**Project kick-off: pneumatic push-type gate cutter**

Injection-moulding plants want a pneumatic push-type cutter that takes gates off plastic parts while the take-out robot holds them or moves the tool. These customers run their machines round the clock and pay for their own repairs. They want to regrind and change knives in their own workshop without disturbing an air seal.

**Cutting**
- 735 N at 0.5 MPa, with a stroke of 12 mm.
- ABS gates up to 4 mm in diameter, leaving a stub no higher than 0.6 mm.
- Opening adjustable down to 3 mm for crowded gates.
- At least 1.5 mm of regrinding taken up on the tool.
- About 1.5 million cuts a year, among plastic dust and chips. Everything but knives and seals should last two years.

**Space and mass**
- The knives must enter a gap 5 mm thick and 30 mm high, to a depth of 30 mm.
- The cut must lie at least 35 mm ahead of the tool's body.
- The whole tool must fit within 280 mm long, 45 mm wide and 50 mm high, and weigh no more than 900 g, because a robot hand may carry several.

**Connections already in the plants**
- One 6 mm tube from a 3/2 valve, with dry filtered air at 0.4 to 0.5 MPa. The tool must open when the line is vented.
- Brackets with two M5 screws 22 mm apart, and two 3 mm dowels on a diagonal of 30 × 11 mm about the same centre.

**Volume and cost**
We expect to sell 300 a year. The works cost should stay below 180 euros, including tooling written off over the first year.

We have a general machine shop with sheet-metal, welding and assembly sections. Outside suppliers cover castings, mouldings, extrusions, forgings, springs, heat treatment, plating and standard pneumatic parts.

The designer's answer:

**What the gate and the gap demand**

A 4 mm gate has 12.6 mm² of section. At an assumed 40 MPa for ABS, it needs about 500 N. The specified 735 N leaves room for dull edges and lower line pressure.

The gap decides the knives. Both noses are 4 mm thick, and hook and blade together are 25 mm high. A fixed hook reaches past the gate and a blade is pushed straight toward it. The hook's edge is 40 mm ahead of the head. The flat backs of both knives face the moulding, and their bevels face the offcut.

**Fitting the thrust into 45 mm**

Friction and a return spring take some thrust, so the pistons need about 830 N at 0.5 MPa, or 1,660 mm². One piston of that area has a 46 mm bore. With 2 mm walls its barrel is 50 mm across, which is too wide.

Two pistons in line solve this. With 33 mm bores and an 8 mm link rod between them, the area is π/4 × (2 × 33² − 8²) = 1,660 mm². The barrels are 37 mm square. The price is length: the tool measures 249.5 mm over its air fitting.

**One air line for two stages**

Air enters the rear cap and fills the room behind the rear piston. A second fitting on the side could feed the front stage, but the same straight type stands 17 mm off the body and makes the tool 54 mm wide. Instead, a 3.3 mm bore in the link rod carries air to a 2.5 mm cross hole. This opens into a gallery in the divider, always ahead of the rod seal. The unpressurised rooms breathe through the divider's rim and the frame's flange.

Venting the only line must open the tool, so a spring does the return. It has 1.6 mm wire, five active coils and a rate of 1.46 N/mm. From 57 mm free it is compressed to 28 mm when open and 16 mm when closed, which gives 42 N and 60 N. Seal drag is estimated at 20 N. Lip seals keep it low enough for this light spring.

At full stroke the edge has 830 − 60 − 20 − 14 = 736 N, where 14 N is the estimated drag of the blade's guide. At 0.4 MPa the same sum gives 570 N.

**Edges that pass**

If the edges met tip to tip, every setting error would blunt them. They pass instead, overlapping by 0.1 mm at full stroke. A back bevel and half the guide play hold the blade's edge 0.43 mm off the jaw's flat plane. This leaves a step of that height on the stub.

Both knives are O1 tool steel, milled, hardened and ground: the jaw to 58 HRC and the blade to 60 HRC. They can be reground in an ordinary workshop. The jaw's neck is 11 × 4 mm. The cut lies 13 mm below its centre and up to 2 mm to the side, so pull and bending give 735/44 + 735 × 13/80.7 + 735 × 2/29.3 = 185 MPa. The root of the hook's bevel is worse, at an estimated 550 MPa, so it has a 1.5 mm radius. It needs a fatigue test.

**A head that guides one knife and holds the other**

An aluminium frame would save mass but need inserts for the sliding faces. The mass limit allows steel, so one C45 piece forms the guide head, the open window and the cylinder flange. Its blade slot is hardened and ground. A 2 mm rib separates that slot from the jaw's slot, so that clamping the jaw cannot pinch the blade.

Two 4 mm pins carry the jaw's pull. The jaw's holes have clearance, so one pin may take it all, at 735/12.6 = 58 MPa in shear. The jaw stands 0.03 mm proud of its slot, so the 5 mm C45 cover clamps it. The blade has 0.03 mm of play on each side.

The output rod is chromed C45 in a bought bronze bush, with 0.1 mm of play before plating. It floats there and leaves the guiding to the blade's slot.

**Setting the blade and stopping it**

A 42CrMo4 coupling screw with M5 threads joins blade and rod. It moves the blade 2 mm either way and is locked by two nuts. Its 3.8 mm necks have rounded roots, because each cycle pushes and pulls them.

A brittle gate can snap and release an estimated 1.6 J. A urethane bumper under the front piston's rim catches it, and the coupling sees an estimated 2.8 kN. That is 2,800/11.34 = 247 MPa in the neck. The notch and the M5 threads still need a fatigue sum for three million cuts. A steel sleeve stands 0.7 mm beyond normal full stroke as a back-up. On return, the rear piston lands on two urethane pads, or on an M4 stop screw that narrows the opening.

**Making 300 a year**

A casting tool at an assumed 12,000 euros would add 40 euros to each of the first 300 tools. The cost aim speaks against that. Both barrels therefore come from one 6063 extrusion, sawn, bored and honed. The 6061 divider and cap and the 7075 pistons are turned, with milling where needed. The steel parts made for this tool are milled or turned from stock, except the coiled spring. Seals, guide rings, bush, pins, bumper, pads, screws, nuts and fitting are bought.

**Assembly and knife changes**

1. Bush, sleeve, bumper and jaw pins go into the frame.
2. The front piston is clamped between output rod and link rod. Front barrel, divider, rear barrel, rear piston and cap follow, in a square nest that keeps their flats in line.
3. Four long tie screws close the cylinder into the tapped front barrel.
4. The spring goes in, and four screws hold the cylinder to the frame.
5. Coupling, blade, jaw and cover come last.

To change knives, the fitter removes four cover screws, lifts the jaw off its pins and unscrews the coupling from the blade. The air seals stay closed. The overlap is then set at low pressure.

**Check against the brief**

- **Thrust:** to be tested. The sum gives 736 N at full stroke, only 1 N above the target, and the bevel's side push may raise guide drag above 14 N. Bore and body must grow to give a reserve; the width limit allows it.
- **Stroke:** met, 12 mm.
- **4 mm ABS gate:** to be tested, on the estimated 500 N.
- **Stub:** to be tested. The nominal step is 0.43 mm.
- **Opening:** met. The stop screw can reduce it to about 1 mm, below the 3 mm asked.
- **Regrinding:** not shown. Of the 2 mm of forward setting 0.5 mm is spare, but blade length and jaw edge may each stray 0.3 mm. Both need closer limits.
- **Gap:** met, for 5 × 30 × 30 mm. The noses take about 4.1 mm in thickness, with play, and 25 mm in height. The blade's thicker part moves forward with it, so the thin depth is 36.5 mm when closed, or 34.5 mm with the blade set fully forward.
- **Reach:** met, 40 mm against 35 mm.
- **Envelope:** met, 249.5 × 37 × 43.5 mm in 280 × 45 × 50 mm.
- **Mass:** met, 800 g of 900 g.
- **Air supply and bracket:** met, with a fitting for 6 mm tube, M5 holes 22 mm apart and 3 mm dowel holes on 30 × 11 mm.
- **Opening on venting:** to be tested. The spring gives at least 42 N against an estimated 20 N of seal drag.
- **Knife change without disturbing a seal:** met. The pistons turn in their bores as the coupling is unscrewed, but no air joint is opened.
- **Two years' life in dust:** to be tested, above all the hook's root and the bumper.
- **Cost:** not costed. The shared extrusion, machined stock and bought parts serve it. Parts, labour and the extrusion's die must still be summed against 180 euros.

Two faults stay open. On the back-up sleeve, the blade's edge clears the jaw's bevel by only about 0.06 mm of travel, so a tipped blade may graze it. A bumper bought 0.1 mm over its thickness uses up that clearance too. Films and tough plastics need half a turn more overlap, which on the sleeve would take the edge 0.1 + 0.4 + 0.7 = 1.2 mm past the jaw's, where 0.86 mm is free. The setting must go back before brittle gates are cut. To cure both, the jaw's bevel needs a deeper relief behind its edge.

design.py (build123d, millimetres) builds the pieces and their assembly, and ends with product, the parts list, where each made piece names the folder of its shop programs. Its other words: bodies: what moves as one, the first standing still; joins: how the copies of a body hold; joints: a tree, each at 0 in the pose drawn; after: joints that move first; holds_by: the pair that keeps a setting, or hand, or load; flexible: thin and springy; stops: copies that meet at the end of a range; springs: their two ends; order: each copy with the way it comes from, and how far; show: about six seconds of the product at work; stands: false if it is held, hung or bolted down; mounted: what a wall, door or bench holds; comes_out: pulls right out; yearly: how many are made in a year; spec: the ratings, loads, sizes and flows of such a product; drives: what moves each axis; tools: tool points with their payload; tolerances: datums, sizes and fits that matter, by piece. Part 1 of 2:

FILE: design.py
"""Pneumatic push cutter for plastic gates: tandem cylinder of 33 bore, 12 stroke, 735 N at 0.5 MPa, spring return."""

import math

from build123d import *


# Stations (_X) run back from the jaw's tip; heights are measured from the cylinder's axis.
AXIS_Z = 19
STROKE = 12
BAR = 5  # supply pressure

# Threads: diameter, pitch and tap drill
# The air port is the sealing pair of ISO 7-1: a parallel Rp 1/8 (minor diameter 8.566 +-0.071), in which the fitting's taper R 1/8 wedges.
M4, M5, M6, R_1_8 = 4, 5, 6, 9.728
PITCH = {M4: 0.7, M5: 0.8, M6: 1, R_1_8: 0.907}
TAP_DRILL = {M4: 3.3, M5: 4.2, M6: 5, R_1_8: 8.6}
CLEARANCE = {M4: 4.5, M5: 5.5}
LEAD_IN = 0.5
EDGE_BREAK = 0.3
DRILL_POINT = 140

# Jaw and blade
SHANK_T, NOSE_T = 8, 4
JAW_NIP = 0.03  # the jaw stands proud of its slot, so that the cover clamps it
JAW_T = SHANK_T + JAW_NIP
COVE_R = SHANK_T - NOSE_T
STEP_X = 52.5
EDGE_X, BEVEL_L = 15, 8
BEVEL_ANGLE = math.degrees(math.atan2(NOSE_T, BEVEL_L))
# The edges shear past each other, as in flush cutters for sprues, and never meet tip to tip: a back bevel lifts the blade's edge
# by more than play and bending take away (0.2), and leaves it room to run 0.8 past the jaw's before it lies on the jaw's bevel.
EDGE_RISE, BACK_BEVEL_L, OVERLAP = 0.4, 3, 0.1
JAW_L, JAW_TOP, JAW_BOTTOM, HOOK_BOTTOM = 92, 15.5, 3.8, -9.5
HEEL_X, HEEL_RAMP, HEEL_R = 55.5, 3, 3.5  # under the cover the shank narrows to fit its slot
TIP_L, TIP_ANGLE, HOOK_CHAMFER = 8.5, 30, 1.5
LIP_X, LIP_SETBACK = 16.5, 2.5
THROAT_TOP, THROAT_X, THROAT_RAMP = 4.5, 42, 3
THROAT_R = 1.5
BLADE_L, BLADE_BOTTOM, EDGE_TOP = 80, -8, 2
BLADE_X = EDGE_X + STROKE - OVERLAP
TAIL_X = BLADE_X + BLADE_L
TONGUE_L, TONGUE_RAMP, TONGUE_R, TONGUE_GAP = 5, 2, 3.5, 0.4
ROOT_R, ROOT_TOP = 1.5, 3.3  # above the blade the jaw's bevel rounds into the upper lip, so that no crack starts at the hook's root
TAIL_TAPER_L, TAIL_TAPER = 2.5, 0.5
TAIL_THREAD, TAIL_DRILL = 12, 15
SLIDE_PLAY = 0.06  # half on each side of the blade, which floats on the rod's axis

# Cylinder, outside
BODY, BODY_CHAMFER = 37, 2
TIE_PITCH = 28.5
TIE_POINTS = [(u * TIE_PITCH / 2, v * TIE_PITCH / 2) for u, v in ((1, 1), (-1, 1), (-1, -1), (1, -1))]
FLANGE_X, FLANGE_T, BARREL_L, DIVIDER_T, CAP_T = 133, 5, 41.5, 3.5, 8
FRONT_BARREL_X = FLANGE_X + FLANGE_T
DIVIDER_X = FRONT_BARREL_X + BARREL_L
REAR_BARREL_X = DIVIDER_X + DIVIDER_T
CAP_X = REAR_BARREL_X + BARREL_L
BACK_X = CAP_X + CAP_T
CAP_EAR_T, CAP_RECESS_R = 3, 5.2
PORT_H, STOP_H = 3, -10

# Frame and cover
HEAD_X, HEAD_END_X, HEAD_H, HEAD_CHAMFER = 55, JAW_L, 43.5, 3
HEAD_BOTTOM = -BODY / 2
HEAD_TOP = HEAD_BOTTOM + HEAD_H
FRAME_T = 18
COVER_T, COVER_GAP = (FRAME_T - SHANK_T) / 2, 0.2
SLOPE_X = 131
GUIDE_TOP, RIB_X, RIB_W, JAW_PLAY = 3.6, 60, 2, 0.04  # a rib parts the blade's slot from the jaw's, so that the jaw cannot pinch the blade
BLADE_SLOT, JAW_SLOT = (BLADE_BOTTOM, GUIDE_TOP), (GUIDE_TOP + RIB_W, JAW_TOP + JAW_PLAY / 2)
SHANK_BOTTOM = JAW_SLOT[0] + JAW_PLAY / 2
RELIEF_W, RELIEF_DEPTH, RELIEF_R = 3.1, 0.6, 0.5  # grinding reliefs in the slots, which also hold grease
RAIL_H, WINDOW_END_X, WINDOW_R = 6.5, 129, 3.5
HOLE_PITCH, SCREW_ROWS = 22, 32
HEAD_MID = ((HEAD_X + HEAD_END_X) / 2, HEAD_BOTTOM + HEAD_H / 2)
SCREW_POINTS = [(HEAD_MID[0] + u * HOLE_PITCH / 2, HEAD_MID[1] + v * SCREW_ROWS / 2) for u, v in ((-1, 1), (1, 1), (1, -1), (-1, -1))]
PIN_X, PIN_H, PIN_D = 61.5, 10, 4
PIN_POINTS = [(PIN_X, PIN_H), (PIN_X + HOLE_PITCH, PIN_H)]
PIN_SEAT, PIN_HOLE = 3.98, 4.1  # the pins are tight in the frame and take the jaw's pull; the jaw and the cover lift off them
MOUNT_X = (HEAD_END_X + WINDOW_END_X) / 2
MOUNT_XS = [MOUNT_X + u * HOLE_PITCH / 2 for u in (-1, 1)]  # M5 for the bracket, in both rails
DOWEL_D, DOWEL_PITCH, DOWEL_ROWS = 3, 30, 11  # reamed holes for the bracket's dowels, in both rails
DOWEL_POINTS = [(MOUNT_X + u * DOWEL_PITCH / 2, u * DOWEL_ROWS / 2) for u in (-1, 1)]

# Cylinder, inside
BORE, BORE_LEAD, BORE_LEAD_ANGLE = 33, 0.7, 30
BARREL_THREAD = 13
SPIGOT_D, SEAL_SPIGOT_L, PLAIN_SPIGOT_L = BORE - 0.06, 5, 4  # h8 in H8: 0.036 at least is left after anodising
BARREL_RING, BARREL_GROOVE_D, BARREL_GROOVE_W, BARREL_GROOVE_AT = (30, 1.5), 30.6, 2, 1.5
PISTON_D, PISTON_L = BORE - 0.5, 15
PISTON_GROOVE_D, PISTON_GROOVE_W, PISTON_GROOVE_AT = 27, 3.15, 10.5
BAND_GROOVE_D, BAND_GROOVE_W, BAND_GROOVE_AT = 30, 4.15, 3
BAND_W, BAND_GAP, BAND_PLAY = 4, 1.5, 0.12  # a guide ring on each piston keeps its skirt off the bore
SEAL_W, SEAL_HEEL, SEAL_LIP, SEAL_RELIEF = 2.8, 1.2, 0.5, 0.15  # lip seals drag less than O-rings, so a light spring returns the blade
CUP_D, CUP_DEPTH = 24, 10
HUB_RING, HUB_GLAND_D, HUB_GLAND_L = (6, 1), 7.6, 1.5
PILOT_L, SPANNER_HOLE, SPANNER_PITCH, SPANNER_DEPTH = 4.5, 2.5, 12, 4
PAD_D, PAD_T, PAD_RECESS_D, PAD_RECESS, PAD_PITCH = 8, 5, 7.6, 2, 20  # two pads catch the rear piston squarely as it returns
REAR_ROOM, FRONT_ROOM = PAD_T - PAD_RECESS, 1.5  # air behind each piston at rest
REAR_PISTON_X = CAP_X - SEAL_SPIGOT_L - REAR_ROOM - PISTON_L
FRONT_PISTON_X = DIVIDER_X - SEAL_SPIGOT_L - FRONT_ROOM - PISTON_L
CUP_FLOOR_X = FRONT_PISTON_X + CUP_DEPTH
ROD_RING, ROD_GROOVE_D, ROD_GROOVE_W, ROD_GROOVE_AT, DIVIDER_BORE = (8, 1.5), 10.5, 2, 1, 8.2
GALLERY_D, GALLERY_L = 13, 4.5
VENT_D, VENT_WELL_D, VENT_WELL_DEPTH, DIVIDER_VENT_R, FRAME_VENT_D, FRAME_VENT_R = 1.5, 3, 7, 11, 2, 12
PORT_THREAD = 7.5
STOP_THREAD = 8
BUSH_D, BUSH_L = 14, 8
SLEEVE_D, SLEEVE_BORE, SLEEVE_PRESS, SLEEVE_SEAT_L = 18, 11, 0.04, 3
SLEEVE_X = WINDOW_END_X + BUSH_L
# The front piston's rim meets the bumper only once the edges have crossed, so the cut has the full force. A brittle gate that
# snaps half way frees 1.6 J; the bumper (about 15 kN/mm) takes that within OVERRUN, and the coupling is pulled with up to 2.8 kN.
BUMPER_D, BUMPER_BORE, BUMPER_T, OVERRUN = 31, 25, 3, 0.7  # it is bought within 0.1 of its thickness, and has room to bulge on both sides
OVERRUN_LIMIT = 0.02  # on each face that sets the overrun, so that the piston never meets the steel sleeve while the bumper is sound
BUMPER_X = FRONT_PISTON_X - STROKE - BUMPER_T
COLLAR_D, COLLAR_L = BUMPER_BORE + 0.6, 1  # the bumper is stretched over it
COLLAR_END_X = BUMPER_X + COLLAR_L
SLEEVE_L = CUP_FLOOR_X - STROKE - OVERRUN - SLEEVE_X
SPRING_X, SPRING_SEAT_D = SLEEVE_X + SLEEVE_SEAT_L, 23.5
SPRING_WIRE, SPRING_D, SPRING_COILS, SPRING_FREE = 1.6, 22.5, 5, 57
SPRING_L = CUP_FLOOR_X - SPRING_X

# Rods and coupling
ROD_PLAY, LINK_PLAY = 0.1, 0.06  # before plating; the rod floats in its bush and leaves the guiding to the blade's slot
ROD_D, ROD_X, ROD_FLATS, ROD_FLATS_L = 10, 125.5, 8, 3.5
ROD_L = CUP_FLOOR_X - ROD_X
ROD_THREADS = {M5: (10, 13), M6: (11, 14.5)}  # thread and drill depths at the front and the rear
LINK_D = 8  # link rod, with its collar, stubs, grooves and air passage
LINK_X = FRONT_PISTON_X + PISTON_L
LINK_L = REAR_PISTON_X + PILOT_L - LINK_X
LINK_NECK_L, LINK_FRONT_STUB, LINK_REAR_STUB = PISTON_L - CUP_DEPTH, 14, 9.5
LINK_NECK_D, LINK_RELIEF_D, LINK_RELIEF_W = M6 - 0.05, 4.8, 1.5
LINK_COLLAR_D, LINK_COLLAR_L, LINK_FLATS = 11, 3, 9  # the collar bears on the front piston, and has flats for the spanner
LINK_UNDERCUT_D, LINK_UNDERCUT_W = 7.5, 3
LINK_GROOVE_D, LINK_GROOVE_W, LINK_GROOVE_AT = 6.4, 1.5, 1.2
AIR_BORE, AIR_DEPTH, CROSS_HOLE, CROSS_AT = 3.3, 39.5, 2.5, LINK_COLLAR_L + LINK_UNDERCUT_W / 2
HEX_X, HEX_L, HEX_AF = 114.5, 3.5, 7
NECK_D, NECK_L, NECK_R = 3.8, 2.5, 0.5  # between its nuts the coupling is pushed and pulled at every cut, so its necks have round roots
COUPLING_FRONT, COUPLING_REAR = 16.5, 15.5

# Standard parts
CAP_HEAD = {M4: (7, 3), M5: (8.5, 4)}  # ISO 4762: head and key
SPRING_WASHER = {M4: (4.1, 7.6, 0.9), M5: (5.1, 8.8, 1.6)}  # DIN 127 and DIN 7980
COVER_SCREW_L, FLANGE_SCREW_L, TIE_SCREW_L, STOP_SCREW_L = 12, 16, 60, 30
LOCK_NUT, STOP_NUT = (M5, 8, 4), (M4, 7, 2)
STOP_WASHER = (5.8, 9, 1)
STOP_SEAL = (3.2, STOP_WASHER[0], 1.25)  # the washer's rubber lip, which the nut presses into the thread
TUBE_D, FITTING_BORE = 6, 4
FITTING_THREAD, FITTING_NECK, FITTING_AF, FITTING_HEX_L, FITTING_COLLAR_D, FITTING_COLLAR_L = 6, 3.2, 10, 8.5, 9.6, 2.3
FITTING_WAIST_D, FITTING_WAIST_L = 8.8, 1.3
RELEASE_D, RELEASE_T, RELEASE_STEM_D, RELEASE_STEM_L, RELEASE_BARB, RELEASE_BARB_L = 11, 3, 7.4, 5, 0.3, 1
RELEASE_Z = FITTING_NECK + FITTING_HEX_L + FITTING_COLLAR_L

# Travel of the hand settings
SETTING = (-2, 2)  # takes up tolerances and regrinding, and keeps the blade's nut clear of the head
BLADE_NUT_TRAVEL = HEX_X - TAIL_X - LOCK_NUT[2]
STOP_BACK = 0.5  # at full opening the stop screw stands behind the pads
STOP_TIP_X = REAR_PISTON_X + PISTON_L + STOP_BACK
STOP_NUT_TRAVEL = STOP_TIP_X + STOP_SCREW_L - BACK_X - STOP_WASHER[2]
OPENING = STOP_NUT_TRAVEL - STOP_NUT[2]

# Outlines of the flat pieces, as (station, height)
JAW_OUTLINE = [
    (0, HOOK_BOTTOM + HOOK_CHAMFER), (0, JAW_TOP - TIP_L * math.tan(math.radians(TIP_ANGLE))), (TIP_L, JAW_TOP), (JAW_L, JAW_TOP),
    (JAW_L, SHANK_BOTTOM), (HEEL_X + HEEL_RAMP, SHANK_BOTTOM), (HEEL_X, JAW_BOTTOM),
    (THROAT_X, JAW_BOTTOM), (THROAT_X - THROAT_RAMP, THROAT_TOP), (LIP_X, THROAT_TOP), (LIP_X, HOOK_BOTTOM), (HOOK_CHAMFER, HOOK_BOTTOM)]
BLADE_T, BLADE_LOW, BLADE_HIGH = SHANK_T - SLIDE_PLAY, BLADE_BOTTOM + SLIDE_PLAY / 2, GUIDE_TOP - SLIDE_PLAY / 2
BLADE_OUTLINE = [
    (0, BLADE_LOW), (0, EDGE_TOP), (TONGUE_L, EDGE_TOP), (TONGUE_L + TONGUE_RAMP, BLADE_HIGH), (BLADE_L - LEAD_IN, BLADE_HIGH),
    (BLADE_L, BLADE_HIGH - LEAD_IN), (BLADE_L, BLADE_LOW + LEAD_IN), (BLADE_L - LEAD_IN, BLADE_LOW)]
HEAD_NOSE = [(HEAD_X + HEAD_CHAMFER, HEAD_BOTTOM), (HEAD_X, HEAD_BOTTOM + HEAD_CHAMFER), (HEAD_X, HEAD_TOP - HEAD_CHAMFER), (HEAD_X + HEAD_CHAMFER, HEAD_TOP)]
COVER_OUTLINE = [*HEAD_NOSE, (HEAD_END_X - COVER_GAP, HEAD_TOP), (HEAD_END_X - COVER_GAP, HEAD_BOTTOM)]
FRAME_OUTLINE = [*HEAD_NOSE, (SLOPE_X, HEAD_TOP), (FRONT_BARREL_X, BODY / 2), (FRONT_BARREL_X, HEAD_BOTTOM)]
WINDOW_MID, WINDOW_SIZE = ((HEAD_END_X + WINDOW_END_X) / 2, HEAD_MID[1]), (WINDOW_END_X - HEAD_END_X, HEAD_H - 2 * RAIL_H)

UP = (Align.CENTER, Align.CENTER, Align.MIN)
DOWN = (Align.CENTER, Align.CENTER, Align.MAX)


def outline(points, plane=Plane.XY):
    """A face through the points, facing along the plane's normal whichever way they run."""
    area = sum(a[0] * b[1] - a[1] * b[0] for a, b in zip(points, points[1:] + points[:1]))
    with BuildSketch(plane) as sketch:
        Polygon(*(points if area > 0 else points[::-1]), align=None)
    return sketch.sketch


def half_section(points):
    """The (radius, z) section of a turned piece."""
    return outline(points, Plane.XZ)


def body_section(plane=Plane.XY):
    """The square with cut corners that flange, barrels, divider and cap share."""
    with BuildSketch(plane) as sketch:
        Rectangle(BODY, BODY)
        chamfer(sketch.vertices(), BODY_CHAMFER)
    return sketch.sketch


def groove(radius, root_d, start, width):
    """Section points of a groove in a diameter, toward +z."""
    return [(radius, start), (root_d / 2, start), (root_d / 2, start + width), (radius, start + width)]


def drill_tip(d):
    return d / 2 / math.tan(math.radians(DRILL_POINT / 2))


def tapped_hole(size, thread, depth):
    """Section points of a blind tapped hole, from its mouth to the drill's point, as (radius, depth)."""
    core = TAP_DRILL[size] / 2
    return [(size / 2, 0), (size / 2, thread), (core, thread), (core, depth), (0, depth + drill_tip(2 * core))]


def bevel_section(edge_x, way, edge_z=0):
    """What is ground away above a bevel that rises from its edge toward +x (way 1) or -x (way -1)."""
    rise = NOSE_T - edge_z
    return [(edge_x - way * BEVEL_L, edge_z - rise), (edge_x + way * 2 * BEVEL_L, NOSE_T + rise), (edge_x - way * BEVEL_L, NOSE_T + rise)]


def slot_section(low, high):
    """A knife's slot across the frame, with a lead-in at the cover's seat and a rounded relief along each wall."""
    seat, floor, root = SHANK_T / 2, -SHANK_T / 2, -SHANK_T / 2 - RELIEF_DEPTH
    lower, upper = ([(wall - way * EDGE_BREAK, seat), (wall, seat - EDGE_BREAK), (wall, root), (wall + way * RELIEF_W, root), (wall + way * RELIEF_W, floor)]
                    for wall, way in ((low, 1), (high, -1)))
    with BuildSketch() as sketch:
        add(outline(lower + upper[::-1]))
        fillet(sketch.vertices().group_by(Axis.Y)[0], RELIEF_R)
    return Plane.YZ * sketch.sketch


def nose_relief(step_x, floor):
    """Side view of the metal taken off a knife's nose, ending in a cove at step_x."""
    with BuildSketch(Plane.XZ) as sketch:
        with Locations((step_x, floor)):
            Rectangle(2 * JAW_L, 2 * SHANK_T, align=(Align.MAX, Align.MIN))
        fillet(sketch.vertices().group_by(Axis.X)[-1].sort_by(Axis.Y)[0], COVE_R)
    return sketch.sketch


def make_fixed_jaw():
    """The hook. Its flat back, which lies against the moulding, is z = 0."""
    with BuildPart() as jaw:
        extrude(outline(JAW_OUTLINE), JAW_T)
        roots = [e for e in jaw.edges().filter_by(Axis.Z) if abs(e.center().Y - THROAT_TOP) < 0.01]
        fillet(roots, THROAT_R)
        fillet([e for e in jaw.edges().filter_by(Axis.Z) if abs(e.center().X - HEEL_X - HEEL_RAMP) < 0.01], HEEL_R)
        extrude(nose_relief(STEP_X, NOSE_T), HEAD_H, both=True, mode=Mode.SUBTRACT)
        # the edge is sunk between two lips, which keep the gate from slipping out
        low, high = BLADE_BOTTOM - TONGUE_GAP, ROOT_TOP
        with BuildPart(mode=Mode.SUBTRACT) as recess:
            extrude(outline(bevel_section(EDGE_X, -1), Plane.XZ.offset(-high)), high - low)
            fillet(recess.edges().group_by(Axis.Y)[-1].sort_by(SortBy.LENGTH)[-1], ROOT_R)
        extrude(outline(bevel_section(EDGE_X + LIP_SETBACK, -1), Plane.XZ.offset(-low)), NOSE_T, mode=Mode.SUBTRACT)
        with Locations(*PIN_POINTS):
            Hole(PIN_HOLE / 2)
    return jaw.part


def make_sliding_blade():
    """The chisel. Its edge is at x = 0 and its flat back at z = 0."""
    with BuildPart() as blade:
        extrude(outline(BLADE_OUTLINE), BLADE_T)
        fillet([e for e in blade.edges().filter_by(Axis.Z) if abs(e.center().X - TONGUE_L) < 0.01], TONGUE_R)
        extrude(nose_relief(STEP_X - BLADE_X, NOSE_T), HEAD_H, both=True, mode=Mode.SUBTRACT)
        extrude(outline(bevel_section(0, 1, EDGE_RISE), Plane.XZ), HEAD_H, both=True, mode=Mode.SUBTRACT)
        extrude(outline([(0, 0), (BACK_BEVEL_L, 0), (0, EDGE_RISE)], Plane.XZ), HEAD_H, both=True, mode=Mode.SUBTRACT)  # back bevel
        taper = [(BLADE_L - TAIL_TAPER_L, BLADE_T), (BLADE_L, BLADE_T - TAIL_TAPER), (BLADE_L, BLADE_T)]
        extrude(outline(taper, Plane.XZ), HEAD_H, both=True, mode=Mode.SUBTRACT)
        hole = [(BLADE_L - depth, r) for r, depth in [(0, 0), *tapped_hole(M5, TAIL_THREAD, TAIL_DRILL)]]
        revolve(outline(hole, Plane.XY.offset(BLADE_T / 2)), Axis((0, 0, BLADE_T / 2), (1, 0, 0)), mode=Mode.SUBTRACT)
    return blade.part


def make_frame():
    """Guide head, window and cylinder flange in one piece. The cylinder's axis is x; the cover's side is +z."""
    with BuildPart() as frame:
        extrude(outline(FRAME_OUTLINE), FRAME_T / 2, both=True)
        with BuildSketch():
            with Locations(WINDOW_MID):
                RectangleRounded(*WINDOW_SIZE, WINDOW_R)
        extrude(amount=FRAME_T, both=True, mode=Mode.SUBTRACT)
        extrude(body_section(Plane.YZ.offset(FLANGE_X)), FLANGE_T)
        # seat for the cover and a slot for each knife
        with Locations((HEAD_END_X, HEAD_MID[1], SHANK_T / 2)):
            Box(JAW_L, 2 * HEAD_H, FRAME_T, align=(Align.MAX, Align.CENTER, Align.MIN), mode=Mode.SUBTRACT)
        with Locations((*WINDOW_MID, SHANK_T / 2)):
            Box(JAW_L, WINDOW_SIZE[1], FRAME_T, align=(Align.MAX, Align.CENTER, Align.MIN), mode=Mode.SUBTRACT)
        for slot in (BLADE_SLOT, JAW_SLOT):
            extrude(slot_section(*slot), WINDOW_MID[0], mode=Mode.SUBTRACT)
        with Locations((RIB_X, GUIDE_TOP - RELIEF_R, -SHANK_T / 2 - RELIEF_DEPTH)):
            Box(RIB_X, RIB_W + 2 * RELIEF_R, FRAME_T, align=(Align.MAX, Align.MIN, Align.MIN), mode=Mode.SUBTRACT)
        with Locations(*SCREW_POINTS):
            Hole(M4 / 2)
        with Locations(*PIN_POINTS):
            Hole(PIN_SEAT / 2)
        with BuildSketch(Plane.XZ):
            with Locations(*[(x, 0) for x in MOUNT_XS]):
                Circle(M5 / 2)
            with Locations(*DOWEL_POINTS):
                Circle(DOWEL_D / 2)
        extrude(amount=HEAD_H, both=True, mode=Mode.SUBTRACT)
        # spigot for the barrel, collar for the bumper, and seats for the bush, the stop sleeve and the spring
        r, collar = SPIGOT_D / 2, COLLAR_D / 2
        spigot = [(FRONT_BARREL_X, 0), (FRONT_BARREL_X, r), (BUMPER_X - LEAD_IN, r), (BUMPER_X, r - LEAD_IN), (BUMPER_X, collar),
                  (COLLAR_END_X - EDGE_BREAK, collar), (COLLAR_END_X, collar - EDGE_BREAK), (COLLAR_END_X, 0)]
        revolve(outline(spigot), Axis.X)
        seats = [(WINDOW_END_X, 0), (WINDOW_END_X, BUSH_D / 2), (SLEEVE_X - EDGE_BREAK, BUSH_D / 2), (SLEEVE_X, BUSH_D / 2 + EDGE_BREAK), (SLEEVE_X, SLEEVE_D / 2),
                 (SPRING_X - EDGE_BREAK, SLEEVE_D / 2), (SPRING_X, SLEEVE_D / 2 + EDGE_BREAK), (SPRING_X, SPRING_SEAT_D / 2), (COLLAR_END_X, SPRING_SEAT_D / 2), (COLLAR_END_X, 0)]
        revolve(outline(seats), Axis.X, mode=Mode.SUBTRACT)
        with BuildSketch(Plane.YZ.offset(FLANGE_X)):
            with Locations(*TIE_POINTS):
                Circle(CLEARANCE[M5] / 2)
            with Locations((0, -FRAME_VENT_R)):
                Circle(FRAME_VENT_D / 2)  # vent of the spring's room
        extrude(amount=COLLAR_END_X - FLANGE_X, mode=Mode.SUBTRACT)
    return frame.part


def make_head_cover():
    with BuildPart() as cover:
        extrude(outline(COVER_OUTLINE), COVER_T)
        chamfer(cover.edges().group_by(Axis.Z)[-1], LEAD_IN)
        with Locations(*SCREW_POINTS):
            Hole(CLEARANCE[M4] / 2)
        with Locations(*[(x, y, COVER_T) for x, y in PIN_POINTS]):
            CounterSinkHole(PIN_HOLE / 2, PIN_HOLE / 2 + EDGE_BREAK, counter_sink_angle=90)
    return cover.part


def barrel_bore():
    """The bore's section, with a lead-in for the rings at each end."""
    r, flare = BORE / 2, BORE_LEAD * math.tan(math.radians(BORE_LEAD_ANGLE))
    return half_section([(0, 0), (r + flare, 0), (r, BORE_LEAD), (r, BARREL_L - BORE_LEAD), (r + flare, BARREL_L), (0, BARREL_L)])


def make_front_barrel():
    """Tapped at both ends: it takes the flange screws and the tie screws."""
    with BuildPart() as barrel:
        extrude(body_section(), BARREL_L)
        revolve(barrel_bore(), Axis.Z, mode=Mode.SUBTRACT)
        with Locations(*TIE_POINTS):
            Hole(TAP_DRILL[M5] / 2)
        with Locations(*[(x, y, z) for x, y in TIE_POINTS for z in (0, BARREL_L - BARREL_THREAD)]):
            Cylinder(M5 / 2, BARREL_THREAD, align=UP, mode=Mode.SUBTRACT)
    return barrel.part


def make_rear_barrel():
    with BuildPart() as barrel:
        extrude(body_section(), BARREL_L)
        revolve(barrel_bore(), Axis.Z, mode=Mode.SUBTRACT)
        with Locations(*TIE_POINTS):
            Hole(CLEARANCE[M5] / 2)
    return barrel.part


def sealed_spigot():
    """A spigot below z = 0, grooved for a barrel ring."""
    r, tip = SPIGOT_D / 2, -SEAL_SPIGOT_L
    return half_section([(0, tip), (r - LEAD_IN, tip), (r, tip + LEAD_IN), *groove(r, BARREL_GROOVE_D, tip + BARREL_GROOVE_AT, BARREL_GROOVE_W), (r, 0), (0, 0)])


def make_divider():
    """The wall between the two stages. All but its rim is."""
    r, back, bore = SPIGOT_D / 2, DIVIDER_T + PLAIN_SPIGOT_L, DIVIDER_BORE / 2
    floor = GALLERY_L - SEAL_SPIGOT_L
    with BuildPart() as divider:
        extrude(body_section(), DIVIDER_T)
        revolve(sealed_spigot(), Axis.Z)
        revolve(half_section([(0, DIVIDER_T), (r, DIVIDER_T), (r, back - LEAD_IN), (r - LEAD_IN, back), (0, back)]), Axis.Z)
        # gallery round the link rod's cross hole, then the rod ring's groove
        inside = [(0, -SEAL_SPIGOT_L), (GALLERY_D / 2, -SEAL_SPIGOT_L), (GALLERY_D / 2, floor), (bore + LEAD_IN, floor), (bore, floor + LEAD_IN),
                  *groove(bore, ROD_GROOVE_D, ROD_GROOVE_AT, ROD_GROOVE_W), (bore, back), (0, back)]
        revolve(half_section(inside), Axis.Z, mode=Mode.SUBTRACT)
        with Locations(*TIE_POINTS):
            Hole(CLEARANCE[M5] / 2)
        # the rear stage breathes through the rim, on the far side
        with Locations((DIVIDER_VENT_R, 0, back)):
            Hole(VENT_WELL_D / 2, VENT_WELL_DEPTH)
        with BuildSketch(Plane.YZ.offset(DIVIDER_VENT_R)):
            with Locations((0, DIVIDER_T / 2)):
                Circle(VENT_D / 2)
        extrude(amount=BODY / 2, mode=Mode.SUBTRACT)
    return divider.part


def make_rear_cap():
    with BuildPart() as cap:
        extrude(body_section(), CAP_T)
        revolve(sealed_spigot(), Axis.Z)
        # corners recessed for the screw heads
        side = BODY / 2
        pitch = TIE_PITCH - 2 * CAP_RECESS_R + side
        with BuildSketch(Plane.XY.offset(CAP_EAR_T)):
            with GridLocations(pitch, pitch, 2, 2):
                RectangleRounded(side, side, CAP_RECESS_R)
        extrude(amount=CAP_T, mode=Mode.SUBTRACT)
        chamfer(cap.edges().group_by(Axis.Z)[-1], LEAD_IN)
        with Locations(*TIE_POINTS):
            Hole(CLEARANCE[M5] / 2)
        with Locations((0, PORT_H, CAP_T)):
            CounterBoreHole(TAP_DRILL[R_1_8] / 2, R_1_8 / 2, PORT_THREAD)  # air port Rp 1/8
        with Locations((0, STOP_H, CAP_T)):
            Hole(M4 / 2)
        with Locations((0, STOP_H, CAP_T - STOP_THREAD)):
            Cylinder(CLEARANCE[M4] / 2, CAP_T, align=DOWN, mode=Mode.SUBTRACT)
        with Locations((0, 0, -SEAL_SPIGOT_L)), GridLocations(PAD_PITCH, 0, 2, 1):
            Cylinder(PAD_RECESS_D / 2, PAD_RECESS, align=UP, mode=Mode.SUBTRACT)
    return cap.part


def piston_skirt():
    """A piston's outside from its front face to its back, as section points."""
    r = PISTON_D / 2
    return [(r - LEAD_IN, 0), (r, LEAD_IN), *groove(r, BAND_GROOVE_D, BAND_GROOVE_AT, BAND_GROOVE_W),
            *groove(r, PISTON_GROOVE_D, PISTON_GROOVE_AT, PISTON_GROOVE_W), (r, PISTON_L - LEAD_IN), (r - LEAD_IN, PISTON_L)]


def make_front_piston():
    """Cupped for the spring and clamped between the rods."""
    inside = [(M6 / 2, PISTON_L), (M6 / 2, CUP_DEPTH + HUB_GLAND_L), (HUB_GLAND_D / 2, CUP_DEPTH + HUB_GLAND_L), (HUB_GLAND_D / 2, CUP_DEPTH),
              (CUP_D / 2, CUP_DEPTH), (CUP_D / 2, LEAD_IN), (CUP_D / 2 + LEAD_IN, 0)]
    with BuildPart() as piston:
        revolve(half_section(piston_skirt() + inside), Axis.Z)
    return piston.part


def make_rear_piston():
    """Piloted on the link rod and screwed to it with a pin spanner."""
    inside = [(M6 / 2, PISTON_L), (M6 / 2, PILOT_L), (LINK_D / 2, PILOT_L), (LINK_D / 2, LEAD_IN), (LINK_D / 2 + LEAD_IN, 0)]
    with BuildPart() as piston:
        revolve(half_section(piston_skirt() + inside), Axis.Z)
        with Locations((0, 0, PISTON_L)), GridLocations(SPANNER_PITCH, 0, 2, 1):
            Hole(SPANNER_HOLE / 2, SPANNER_DEPTH)
    return piston.part


def make_output_rod():
    r = (ROD_D - ROD_PLAY) / 2
    front = tapped_hole(M5, *ROD_THREADS[M5])
    rear = [(radius, ROD_L - depth) for radius, depth in tapped_hole(M6, *ROD_THREADS[M6])]
    with BuildPart() as rod:
        revolve(half_section([*front[::-1], (r - LEAD_IN, 0), (r, LEAD_IN), (r, ROD_L - EDGE_BREAK), (r - EDGE_BREAK, ROD_L), *rear]), Axis.Z)
        with GridLocations(ROD_FLATS + ROD_D, 0, 2, 1):
            Box(ROD_D, ROD_D, ROD_FLATS_L, align=UP, mode=Mode.SUBTRACT)  # spanner flats
    return rod.part


def make_link_rod():
    """Joins the pistons and carries the air to the front stage. Its front shoulder is z = 0."""
    r, neck, thread, root = (LINK_D - LINK_PLAY) / 2, LINK_NECK_D / 2, M6 / 2, LINK_RELIEF_D / 2
    tip, end, nose = -LINK_FRONT_STUB, LINK_L + LINK_REAR_STUB, thread - root
    relief = -LINK_NECK_L - LINK_RELIEF_W
    section = [
        (0, tip), (root, tip), (thread, tip + nose), (thread, relief), (root, relief), (root, -LINK_NECK_L), (neck, -LINK_NECK_L), (neck, 0),
        (LINK_COLLAR_D / 2, 0), *groove(LINK_COLLAR_D / 2, LINK_UNDERCUT_D, LINK_COLLAR_L, LINK_UNDERCUT_W)[:3], (r, LINK_COLLAR_L + LINK_UNDERCUT_W),
        *groove(r, LINK_GROOVE_D, LINK_L - LINK_GROOVE_AT - LINK_GROOVE_W, LINK_GROOVE_W), (r, LINK_L - EDGE_BREAK), (r - EDGE_BREAK, LINK_L),
        (root, LINK_L), (root, LINK_L + LINK_RELIEF_W), (thread, LINK_L + LINK_RELIEF_W), (thread, end - nose), (root, end),
        (AIR_BORE / 2, end), (AIR_BORE / 2, end - AIR_DEPTH + drill_tip(AIR_BORE)), (0, end - AIR_DEPTH)]
    with BuildPart() as rod:
        revolve(half_section(section), Axis.Z)
        with GridLocations(LINK_FLATS + LINK_COLLAR_D, 0, 2, 1):
            Box(LINK_COLLAR_D, LINK_COLLAR_D, LINK_COLLAR_L, align=UP, mode=Mode.SUBTRACT)  # spanner flats
        with BuildSketch(Plane.YZ):
            with Locations((0, CROSS_AT)):
                Circle(CROSS_HOLE / 2)
        extrude(amount=LINK_D, both=True, mode=Mode.SUBTRACT)
    return rod.part


def hexagon_blank(across_flats, start, length):
    """Section points of the turned blank of a hexagon, its corners chamfered at 30 degrees."""
    flat, corner = across_flats / 2, across_flats / math.sqrt(3) + 0.05
    drop = (corner - flat) * math.tan(math.radians(30))
    return [(flat, start), (corner, start + drop), (corner, start + length - drop), (flat, start + length)]


def hexagon(across_flats):
    with BuildSketch() as sketch:
        RegularPolygon(across_flats / 2, 6, major_radius=False)
    return sketch.sketch


def make_coupling_screw():
    """M5 into the blade and into the rod, with a neck on each side of the hexagon, whose front face is z = 0."""
    r, end = M5 / 2, HEX_L + COUPLING_REAR
    section = [
        (0, -COUPLING_FRONT), (r - LEAD_IN, -COUPLING_FRONT), (r, LEAD_IN - COUPLING_FRONT), *groove(r, NECK_D, -NECK_L, NECK_L)[:3],
        *hexagon_blank(HEX_AF, 0, HEX_L), *groove(r, NECK_D, HEX_L, NECK_L)[1:], (r, end - LEAD_IN), (r - LEAD_IN, end), (0, end)]
    with BuildPart() as screw:
        revolve(half_section(section), Axis.Z)
        fillet([e for e in screw.edges().filter_by(GeomType.CIRCLE) if abs(e.radius - NECK_D / 2) < 0.01], NECK_R)
        extrude(hexagon(HEX_AF), end, both=True, mode=Mode.INTERSECT)
    return screw.part


def make_stop_sleeve():
    """Guides the spring, and backs up the bumper."""
    r, bore = (SLEEVE_D + SLEEVE_PRESS) / 2, SLEEVE_BORE / 2
    with BuildPart() as sleeve:
        revolve(half_section([(bore, 0), (r - LEAD_IN, 0), (r, LEAD_IN), (r, SLEEVE_L - LEAD_IN), (r - LEAD_IN, SLEEVE_L), (bore, SLEEVE_L)]), Axis.Z)
    return sleeve.part


def make_ring(bore, outside, length):
    """A washer, bush or other plain ring, standing on z = 0."""
    with BuildPart() as ring:
        Cylinder(outside / 2, length, align=UP)
        Hole(bore / 2)
    return ring.part


def make_return_spring():
    return make_ring(SPRING_D - 2 * SPRING_WIRE, SPRING_D, SPRING_L)


def make_spring_washer(size):
    """A split lock washer, as pressed flat."""
    bore, outside, thickness = SPRING_WASHER[size]
    with BuildPart() as washer:
        add(make_ring(bore, outside, thickness))
        Box(thickness / 3, outside, 2 * thickness, align=(Align.CENTER, Align.MIN, Align.CENTER), mode=Mode.SUBTRACT)
    return washer.part


def make_guide_ring():
    """A split band, as it lies in its groove."""
    with BuildPart() as band:
        add(make_ring(BAND_GROOVE_D, BORE - BAND_PLAY, BAND_W))
        Box(BAND_GAP, BORE, 2 * BAND_W, align=(Align.CENTER, Align.MIN, Align.CENTER), mode=Mode.SUBTRACT)
    return band.part


def make_cap_screw(size, length):
    head, key = CAP_HEAD[size]
    tip, edge = 0.12 * size, 0.09 * size
    with BuildPart() as screw:
        revolve(half_section([(0, -length), (size / 2 - tip, -length), (size / 2, tip - length), (size / 2, 0), (head / 2, 0),
                              (head / 2, size - edge), (head / 2 - edge, size), (0, size)]), Axis.Z)
        extrude(Plane.XY.offset(size) * hexagon(key), -0.55 * size, mode=Mode.SUBTRACT)
    return screw.part


def make_stop_screw():
    with BuildPart() as screw:
        Cylinder(M4 / 2, STOP_SCREW_L, align=DOWN)
        chamfer(screw.edges().filter_by(GeomType.CIRCLE), LEAD_IN)
        extrude(hexagon(M4 / 2), -M4 * 0.6, mode=Mode.SUBTRACT)
    return screw.part


def make_nut(size, across_flats, height):
    with BuildPart() as nut:
        revolve(half_section([(size / 2, 0), *hexagon_blank(across_flats, 0, height), (size / 2, height)]), Axis.Z)
        extrude(hexagon(across_flats), height, mode=Mode.INTERSECT)
    return nut.part


def make_jaw_pin():
    with BuildPart() as pin:
        Cylinder(PIN_D / 2, FRAME_T, align=UP)
        chamfer(pin.edges().sort_by(Axis.Z)[0], PIN_D / 10)
        fillet(pin.edges().sort_by(Axis.Z)[-1], PIN_D / 4)
    return pin.part


def make_o_ring(bore, cord):
    with BuildPart() as ring:
        Torus((bore + cord) / 2, cord / 2)
    return ring.part


def make_piston_seal():
    """A U-cup as it sits in the bore, with its heel on z = 0 and its lips toward the pressure."""
    inner, outer = PISTON_GROOVE_D / 2, BORE / 2
    section = [(inner, 0), (outer - SEAL_RELIEF, 0), (outer - SEAL_RELIEF, SEAL_HEEL), (outer, SEAL_W - SEAL_LIP), (outer, SEAL_W), (outer - SEAL_LIP, SEAL_W),
               ((inner + outer) / 2, SEAL_HEEL), (inner + SEAL_LIP, SEAL_W), (inner, SEAL_W)]
    with BuildPart() as seal:
        revolve(half_section(section), Axis.Z)
    return seal.part


def make_buffer_pad():
    with BuildPart() as pad:
        Cylinder(PAD_D / 2, PAD_T, align=DOWN)
    return pad.part


def make_air_fitting():
    """Push-in fitting, R 1/8 to 6 mm tube. The cap's face is z = 0."""
    thread, collar, stem, socket = R_1_8 / 2, FITTING_COLLAR_D / 2, RELEASE_STEM_D / 2, RELEASE_Z - RELEASE_STEM_L
    section = [
        (FITTING_BORE / 2, -FITTING_THREAD), (thread - LEAD_IN, -FITTING_THREAD), (thread, LEAD_IN - FITTING_THREAD), (thread, FITTING_NECK),
        *hexagon_blank(FITTING_AF, FITTING_NECK, FITTING_HEX_L), *groove(collar, FITTING_WAIST_D, FITTING_NECK + FITTING_HEX_L, FITTING_WAIST_L)[1:],
        (collar, RELEASE_Z - EDGE_BREAK), (collar - EDGE_BREAK, RELEASE_Z),
        (stem, RELEASE_Z), (stem, socket + RELEASE_BARB_L), (stem + RELEASE_BARB, socket + RELEASE_BARB_L), (stem + RELEASE_BARB, socket),
        (TUBE_D / 2, socket), (TUBE_D / 2, 0), (FITTING_BORE / 2, 0)]
    with BuildPart() as fitting:
        revolve(half_section(section), Axis.Z)
        extrude(hexagon(FITTING_AF), RELEASE_Z, both=True, mode=Mode.INTERSECT)
    return fitting.part


def make_release_ring():
    with BuildPart() as ring:
        Cylinder(RELEASE_D / 2, RELEASE_T, align=UP)
        fillet(ring.edges().filter_by(GeomType.CIRCLE), 0.4 * RELEASE_T)
        Cylinder(RELEASE_STEM_D / 2, RELEASE_STEM_L, align=DOWN)
        with Locations((0, 0, -RELEASE_STEM_L)):
            Cone(RELEASE_STEM_D / 2, RELEASE_STEM_D / 2 + RELEASE_BARB, RELEASE_BARB_L, align=UP)
        Hole(TUBE_D / 2)
    return ring.part


def point(x, y=0, height=0):
    return [x, y, AXIS_Z + height]


def aft(x, y=0, height=0, turn=0):
    """A place whose z axis points back along the tool."""
    return Location(point(x, y, height)) * Location(Plane.YZ) * Rot(0, 0, turn)


def fore(x, y=0, height=0):
    """A place whose z axis points toward the jaw."""
    return aft(x, y, height) * Rot(0, 180, 0)


def flat(x=0, y=0, height=0):
    """A place whose z axis points out of the cover's side."""
    return Location(point(x, y, height)) * Location(Plane.XZ)

if __name__ == "__main__":
    pin, pad, guide_ring = make_jaw_pin(), make_buffer_pad(), make_guide_ring()
    cover_screw, flange_screw, tie_screw = make_cap_screw(M4, COVER_SCREW_L), make_cap_screw(M5, FLANGE_SCREW_L), make_cap_screw(M5, TIE_SCREW_L)
    cover_washer, cylinder_washer = make_spring_washer(M4), make_spring_washer(M5)
    piston_seal, barrel_ring, hub_ring = make_piston_seal(), make_o_ring(*BARREL_RING), make_o_ring(*HUB_RING)
    ear_x = CAP_X + CAP_EAR_T

    assembly = Compound(children=[
        flat() * make_frame(),  # Frame-1
        flat(y=-SHANK_T / 2) * make_head_cover(),  # Head cover-1
        flat(y=SHANK_T / 2) * make_fixed_jaw(),  # Fixed jaw-1
        flat(BLADE_X, BLADE_T / 2) * make_sliding_blade(),  # Sliding blade-1
        *[flat(x, FRAME_T / 2, h) * pin for x, h in PIN_POINTS],  # Jaw pin
        *[flat(x, -FRAME_T / 2, h) * cover_washer for x, h in SCREW_POINTS],  # Cover washer
        *[flat(x, -FRAME_T / 2 - SPRING_WASHER[M4][2], h) * cover_screw for x, h in SCREW_POINTS],  # Cover screw
        aft(TAIL_X, turn=15) * make_nut(*LOCK_NUT),  # Blade nut-1
        aft(HEX_X, turn=30) * make_coupling_screw(),  # Coupling screw-1
        fore(ROD_X) * make_nut(*LOCK_NUT),  # Rod nut-1
        aft(ROD_X) * make_output_rod(),  # Output rod-1
        aft(WINDOW_END_X) * make_ring(ROD_D, BUSH_D, BUSH_L),  # Rod bush-1
        aft(SLEEVE_X) * make_stop_sleeve(),  # Stop sleeve-1
        aft(BUMPER_X) * make_ring(BUMPER_BORE, BUMPER_D, BUMPER_T),  # Bumper-1
        aft(SPRING_X) * make_return_spring(),  # Return spring-1
        aft(FRONT_PISTON_X) * make_front_piston(),  # Front piston-1
        aft(LINK_X) * make_link_rod(),  # Link rod-1
        aft(REAR_PISTON_X) * make_rear_piston(),  # Rear piston-1
        *[aft(x + PISTON_GROOVE_AT) * piston_seal for x in (FRONT_PISTON_X, REAR_PISTON_X)],  # Piston seal
        *[aft(x + BAND_GROOVE_AT + (BAND_GROOVE_W - BAND_W) / 2) * guide_ring for x in (FRONT_PISTON_X, REAR_PISTON_X)],  # Guide ring
        *[aft(x) * hub_ring for x in (CUP_FLOOR_X + HUB_GLAND_L / 2, LINK_X + LINK_L - LINK_GROOVE_AT - LINK_GROOVE_W / 2)],  # Hub seal
        aft(FRONT_BARREL_X) * make_front_barrel(),  # Front barrel-1
        aft(DIVIDER_X) * make_divider(),  # Divider-1
        aft(DIVIDER_X + ROD_GROOVE_AT + ROD_GROOVE_W / 2) * make_o_ring(*ROD_RING),  # Rod seal-1
        aft(REAR_BARREL_X) * make_rear_barrel(),  # Rear barrel-1
        aft(CAP_X) * make_rear_cap(),  # Rear cap-1
        *[aft(x - SEAL_SPIGOT_L + BARREL_GROOVE_AT + BARREL_GROOVE_W / 2) * barrel_ring for x in (DIVIDER_X, CAP_X)],  # Barrel seal
        *[aft(CAP_X - SEAL_SPIGOT_L + PAD_RECESS, side * PAD_PITCH / 2) * pad for side in (-1, 1)],  # Buffer pad
        *[fore(FLANGE_X, y, h) * cylinder_washer for y, h in TIE_POINTS],  # Flange washer
        *[aft(ear_x, y, h) * cylinder_washer for y, h in TIE_POINTS],  # Tie washer
        *[fore(FLANGE_X - SPRING_WASHER[M5][2], y, h) * flange_screw for y, h in TIE_POINTS],  # Flange screw
        *[aft(ear_x + SPRING_WASHER[M5][2], y, h) * tie_screw for y, h in TIE_POINTS],  # Tie screw
        aft(STOP_TIP_X + STOP_SCREW_L, 0, STOP_H) * make_stop_screw(),  # Stop screw-1
        aft(BACK_X + (STOP_WASHER[2] - STOP_SEAL[2]) / 2, 0, STOP_H) * make_ring(*STOP_SEAL),  # Stop seal-1
        aft(BACK_X, 0, STOP_H) * make_ring(*STOP_WASHER),  # Stop washer-1
        aft(BACK_X + STOP_WASHER[2], 0, STOP_H, turn=30) * make_nut(*STOP_NUT),  # Stop nut-1
        aft(BACK_X, 0, PORT_H, turn=20) * make_air_fitting(),  # Air fitting-1
        aft(BACK_X + RELEASE_Z, 0, PORT_H) * make_release_ring(),  # Release ring-1
    ])


def copies(name, first, last):
    return [f"{name}-{k}" for k in range(first, last + 1)]


def thread(male, size, start, end):
    return {"male": male, "d": size, "pitch": PITCH[size], "from": start, "to": end}


def made(folder, material, finish, *threads):
    return {"folder": folder, "material": material, "finish": finish, **({"threads": list(threads)} if threads else {})}


def o_ring(size):
    return {"bought": f"ORING {size[0]}x{size[1]}", "material": "rubber NBR", "finish": "black rubber"}


def screw_with_washer(name, size, length, screw_grams, washer_grams):
    """A cap screw and the spring washer that is captive on it: one bought unit."""
    unit = {"bought": f"socket cap screw M{size} x {length}, class 12.9, with captive spring washer", "finish": BLACK_STEEL}
    return {f"{name} screw": {**unit, "material": "steel", "grams": screw_grams, "threads": [thread(True, size, [0, 0, -SPRING_WASHER[size][2]], [0, 0, -length])]},
            f"{name} washer": {**unit, "material": "spring steel", "grams": washer_grams}}


def put(names, way, travel):
    return {"put": names if isinstance(names, list) else [names], "from": way, "travel": travel}


def degrees_for(travel, size):
    return round(360 * travel / PITCH[size])


def limits(*features):
    return {"general": "ISO 2768-mK", "features": list(features)}


def diameter(d, z, size, **more):
    """A toleranced diameter about a piece's z axis, at that level."""
    return {"at": [0, -d / 2, z], "size": size, **more}


def plane(*at, place=0.01):
    return {"at": list(at), "place": place}


FRONT, REAR, NEAR = [-1, 0, 0], [1, 0, 0], [0, -1, 0]
BLUE, BLACK, BLACK_STEEL, KNIFE_STEEL = "#008cc4 anodised aluminium", "#302c32 anodised aluminium", "blackened steel", "#767a7a steel"
HEAD_BLACK = "#201c20 blackened steel"
FITTING = "push-in fitting R1/8 for 6 mm tube, with thread sealant"
THREAD_SEAL = "thread sealing washer M4, steel with a bonded NBR lip"
PISTON_AREA = math.pi / 4 * (2 * BORE**2 - LINK_D**2)
SPRING_RATE = 81500 * SPRING_WIRE**4 / (8 * (SPRING_D - SPRING_WIRE) ** 3 * SPRING_COILS)
SEAL_DRAG, GUIDE_DRAG = 20, 14  # estimates in N, the second under the cut
THRUST = PISTON_AREA * BAR / 10 - SEAL_DRAG
BARREL_LIMITS = limits(diameter(BORE, BARREL_L / 2, "H8", ra=0.4), plane(0, (BORE + BODY) / 4, BARREL_L, place=0.05))
SPIGOT_LIMITS = [diameter(SPIGOT_D, -LEAD_IN, "h8"), diameter(BARREL_GROOVE_D, BARREL_GROOVE_AT + BARREL_GROOVE_W / 2 - SEAL_SPIGOT_L, "h9", ra=1.6)]
SKIRT_LIMITS = [diameter(PISTON_D, BAND_GROOVE_AT / 2, "h9"), diameter(BAND_GROOVE_D, BAND_GROOVE_AT + BAND_GROOVE_W / 2, "h8", position=0.03),
                diameter(PISTON_GROOVE_D, PISTON_GROOVE_AT + PISTON_GROOVE_W / 2, "h9", ra=1.6)]

product = {
    "name": "Pneumatic push cutter with tandem cylinder",
    "yearly": 300,
    "pieces": {
        "Frame": made("frame", "steel C45", HEAD_BLACK),
        "Head cover": made("head_cover", "steel C45", HEAD_BLACK),
        "Fixed jaw": made("fixed_jaw", "tool steel O1", KNIFE_STEEL),
        "Sliding blade": made("sliding_blade", "tool steel O1", KNIFE_STEEL, thread(False, M5, [BLADE_L, 0, BLADE_T / 2], [BLADE_L - TAIL_THREAD, 0, BLADE_T / 2])),
        "Coupling screw": made("coupling_screw", "alloy steel 42CrMo4", BLACK_STEEL, thread(True, M5, [0, 0, -COUPLING_FRONT], [0, 0, -NECK_L]),
                               thread(True, M5, [0, 0, HEX_L + COUPLING_REAR], [0, 0, HEX_L + NECK_L])),
        "Output rod": made("output_rod", "steel C45", "chrome", thread(False, M5, [0, 0, 0], [0, 0, ROD_THREADS[M5][0]]),
                           thread(False, M6, [0, 0, ROD_L], [0, 0, ROD_L - ROD_THREADS[M6][0]])),
        "Link rod": made("link_rod", "alloy steel 42CrMo4", "nickel", thread(True, M6, [0, 0, -LINK_FRONT_STUB], [0, 0, -LINK_NECK_L - LINK_RELIEF_W]),
                         thread(True, M6, [0, 0, LINK_L + LINK_REAR_STUB], [0, 0, LINK_L + LINK_RELIEF_W])),
        "Front piston": made("front_piston", "aluminium 7075-T6", "anodised aluminium"),
        "Rear piston": made("rear_piston", "aluminium 7075-T6", "anodised aluminium", thread(False, M6, [0, 0, PILOT_L], [0, 0, PISTON_L])),
        "Front barrel": made("front_barrel", "aluminium 6063-T6", BLUE),
        "Rear barrel": made("rear_barrel", "aluminium 6063-T6", BLUE),
        "Divider": made("divider", "aluminium 6061-T6", BLACK),
        "Rear cap": made("rear_cap", "aluminium 6061-T6", BLACK, thread(False, M4, [0, STOP_H, CAP_T], [0, STOP_H, CAP_T - STOP_THREAD]),
                         thread(False, R_1_8, [0, PORT_H, CAP_T], [0, PORT_H, CAP_T - PORT_THREAD])),
        "Stop sleeve": made("stop_sleeve", "free-cutting steel 11SMnPb30", BLACK_STEEL),
        "Return spring": made("return_spring", "spring steel", BLACK_STEEL),  # phosphated
        "Rod bush": {"bought": f"sintered bronze bush ISO 2795 {ROD_D} x {BUSH_D} x {BUSH_L}", "material": "sintered bronze", "finish": "bronze", "grams": 4},
        "Jaw pin": {"bought": f"hardened dowel pin ISO 8734 {PIN_D} m6 x {FRAME_T}", "material": "bearing steel 100Cr6", "finish": BLACK_STEEL, "grams": 1.8},
        **screw_with_washer("Cover", M4, COVER_SCREW_L, 2, 0.2),
        **screw_with_washer("Flange", M5, FLANGE_SCREW_L, 4, 0.4),
        **screw_with_washer("Tie", M5, TIE_SCREW_L, 11, 0.4),
        **{name: {"bought": "hexagon nut DIN 934 M5", "material": "steel", "finish": "zinc steel", "grams": 1.1,
                  "threads": [thread(False, M5, [0, 0, 0], [0, 0, LOCK_NUT[2]])]} for name in ("Blade nut", "Rod nut")},
        "Stop screw": {"bought": f"ISO4026 M4x{STOP_SCREW_L}", "finish": BLACK_STEEL},
        "Stop washer": {"bought": THREAD_SEAL, "material": "steel", "finish": "zinc steel", "grams": 0.3},
        "Stop nut": {"bought": "ISO4035 M4", "finish": "zinc steel"},
        "Piston seal": {"bought": f"pneumatic piston lip seal {BORE} x {PISTON_GROOVE_D} x {SEAL_W}, NBR 70", "material": "rubber NBR", "finish": "black rubber", "grams": 0.7},
        "Guide ring": {"bought": f"split piston guide ring {BORE} x {BAND_GROOVE_D} x {BAND_W}, POM", "material": "acetal (POM)", "finish": "white plastic", "grams": 0.8, "flexible": True},
        "Bumper": {"bought": f"urethane cushion washer {BUMPER_D} x {BUMPER_BORE} x {BUMPER_T}, 60 Shore D", "material": "TPU", "finish": "#c8a050 rubber", "grams": 0.9},
        "Barrel seal": o_ring(BARREL_RING),
        "Rod seal": o_ring(ROD_RING),
        "Hub seal": o_ring(HUB_RING),
        "Stop seal": {"bought": THREAD_SEAL, "material": "rubber NBR", "finish": "black rubber", "grams": 0.03},
        "Buffer pad": {"bought": f"self-adhesive urethane buffer {PAD_D} x {PAD_T}", "material": "TPU", "finish": "black rubber", "grams": 0.3},
        "Air fitting": {"bought": FITTING, "material": "brass", "finish": "brass", "grams": 8, "threads": [thread(True, R_1_8, [0, 0, 0], [0, 0, -FITTING_THREAD])]},
        "Release ring": {"bought": FITTING, "material": "acetal (POM)", "finish": "#d0343a plastic", "grams": 0.4},
    },
    "bodies": {
        "frame": ["Frame-1"],
        "blade": ["Sliding blade-1"],
        # with its nut slack, the coupling can also be turned in the output rod
        "rod": ["Coupling screw-1", "Rod nut-1", "Output rod-1", "Front piston-1", "Link rod-1", "Rear piston-1",
                *copies("Piston seal", 1, 2), *copies("Guide ring", 1, 2), *copies("Hub seal", 1, 2)],
        "blade nut": ["Blade nut-1"],
        "stop screw": ["Stop screw-1"],
        "stop nut": ["Stop nut-1"],
    },
    "joins": [
        ["Rod bush-1", "Frame-1", "press"],
        ["Stop sleeve-1", "Frame-1", "press"],
        ["Bumper-1", "Frame-1", "press"],
        ["Release ring-1", "Air fitting-1", "snap"],
        ["Output rod-1", "Link rod-1", "glue"],  # screwed, with a strong thread lock
        ["Rear piston-1", "Link rod-1", "glue"],  # screwed, with a medium thread lock, so that this end opens for service
        *[[name, "Frame-1", "press"] for name in copies("Jaw pin", 1, 2)],
        *[[name, "Rear cap-1", "press"] for name in copies("Buffer pad", 1, 2)],  # and stuck down by their own adhesive
    ],
    "joints": [
        {"name": "stroke", "type": "slide", "on": "frame", "moves": "blade", "at": point(HEAD_MID[0]), "axis": FRONT, "range": [0, STROKE]},
        # the coupling turns with rod and pistons, and it is the blade that shifts; turned on past this range it lets the blade go
        {"name": "blade setting", "type": "screw", "on": "blade", "moves": "rod", "at": point(TAIL_X), "axis": REAR, "pitch": PITCH[M5],
         "range": [degrees_for(travel, M5) for travel in SETTING], "after": {"stroke": STROKE / 2, "blade lock": degrees_for(-SETTING[0], M5)},
         "holds_by": ["Blade nut-1", "Sliding blade-1"]},
        {"name": "blade lock", "type": "screw", "on": "rod", "moves": "blade nut", "at": point(TAIL_X), "axis": REAR, "pitch": PITCH[M5],
         "range": [0, degrees_for(BLADE_NUT_TRAVEL, M5)]},
        # turned in, it narrows the opening; it can also be backed right out of the cap
        {"name": "opening", "type": "screw", "on": "frame", "moves": "stop screw", "at": point(BACK_X, 0, STOP_H), "axis": FRONT, "pitch": PITCH[M4],
         "range": [0, degrees_for(OPENING, M4)], "after": {"stroke": STROKE, "opening lock": degrees_for(OPENING, M4)}, "holds_by": ["Stop nut-1", "Stop washer-1"]},
        {"name": "opening lock", "type": "screw", "on": "stop screw", "moves": "stop nut", "at": point(BACK_X, 0, STOP_H), "axis": REAR, "pitch": PITCH[M4],
         "range": [0, degrees_for(STOP_NUT_TRAVEL, M4)], "comes_out": True},
    ],
    "stops": [
        {"joint": "stroke", "at": 0, "between": ["Rear piston-1", "Buffer pad-1"]},
        {"joint": "stroke", "at": STROKE, "between": ["Front piston-1", "Bumper-1"]},
    ],
    "springs": [{"copy": "Return spring-1", "from": ["frame", point(SPRING_X)], "to": ["rod", point(CUP_FLOOR_X)]}],
    # Supply: air at 0.4 to 0.5 MPa from a 3/2 valve on the machine; venting the line opens the blade. It has no electrics.
    # At 0.5 MPa the two stages give 830 N. Less the spring's 60 N, the seals' 20 and the guide's 14, the closing edge has 736 N.
    "drives": [{"joint": "stroke", "by": ["Front barrel-1", "Front piston-1"], "rated": 735, "speed": 100, "brake": False,
                "peak": round(THRUST - GUIDE_DRAG - SPRING_RATE * (SPRING_FREE - SPRING_L))}],
    "tools": [{"on": "Sliding blade-1", "at": point(BLADE_X, BLADE_T / 2 - EDGE_RISE, (EDGE_TOP + BLADE_BOTTOM) / 2), "payload_kg": 0}],
    # Torques in N m: cover screws 3, flange and tie screws 3.5, link rod 3 in front and 2 behind, blade nut and rod nut 5, stop nut 1.5.
    # The coupling is set so that the edges overlap by 0.1 as the piston meets the bumper. Films and tough plastics, which do not
    # snap, take half a turn more, which brings the blade's edge close to the jaw's bevel.
    "order": [
        {"put": ["Frame-1"]},
        put("Rod bush-1", REAR, 20),
        put("Stop sleeve-1", REAR, 12),
        put("Bumper-1", REAR, 18),
        put(copies("Jaw pin", 1, 2), NEAR, 25),
        {"group": "divider", "steps": [{"put": ["Divider-1"]}, put("Rod seal-1", FRONT, 15), put("Barrel seal-1", FRONT, 10)]},
        {"group": "rear piston", "steps": [{"put": ["Rear piston-1"]}, put("Guide ring-2", FRONT, 10), put("Piston seal-2", REAR, 10)]},
        {"group": "cap", "steps": [{"put": ["Rear cap-1"]}, put("Barrel seal-2", FRONT, 10), put(copies("Buffer pad", 1, 2), FRONT, 10)]},
        # The cylinder is closed without its spring, upright in a square nest that clocks barrels, divider and cap by their flats.
        # Each lip seal enters its barrel from behind, heel first.
        {"group": "cylinder", "steps": [
            {"put": ["Link rod-1"]},
            put("Front piston-1", FRONT, 20),
            put("Hub seal-1", FRONT, 15),
            put("Output rod-1", FRONT, 15),
            put("Guide ring-1", FRONT, 45),
            put("Piston seal-1", REAR, 45),
            put("Front barrel-1", FRONT, 60),
            put("@divider", REAR, 45),
            put("Hub seal-2", REAR, 20),
            put("Rear barrel-1", REAR, 40),
            put("@rear piston", REAR, 30),
            put("@cap", REAR, 15),
            *[put([f"Tie screw-{k}", f"Tie washer-{k}"], REAR, 70) for k in range(1, 5)],
            put("Stop screw-1", REAR, 20),
            put(["Stop washer-1", "Stop seal-1"], REAR, 20),
            put("Stop nut-1", REAR, 20),
            put(["Air fitting-1", "Release ring-1"], REAR, 25)]},
        put("Return spring-1", REAR, 45),
        put("@cylinder", REAR, 60),  # one arm holds it home against the spring while the other drives the flange screws
        *[put([f"Flange screw-{k}", f"Flange washer-{k}"], FRONT, 25) for k in range(1, 5)],
        {"group": "coupling", "steps": [{"put": ["Coupling screw-1"]}, put("Blade nut-1", FRONT, 15), put("Rod nut-1", REAR, 15)]},
        {"put": ["@coupling"], "path": [[-9, 0, 0], [0, -30, 0]]},
        put("Sliding blade-1", FRONT, 60),  # the coupling is turned into its tail
        put("Fixed jaw-1", NEAR, 20),
        put("Head cover-1", NEAR, 15),
        *[put([f"Cover screw-{k}", f"Cover washer-{k}"], NEAR, 20) for k in range(1, 5)],
    ],
    "show": [step for _ in range(3) for step in ({"move": {"stroke": STROKE}, "seconds": 0.8}, {"move": {"stroke": 0}, "seconds": 1.2})],
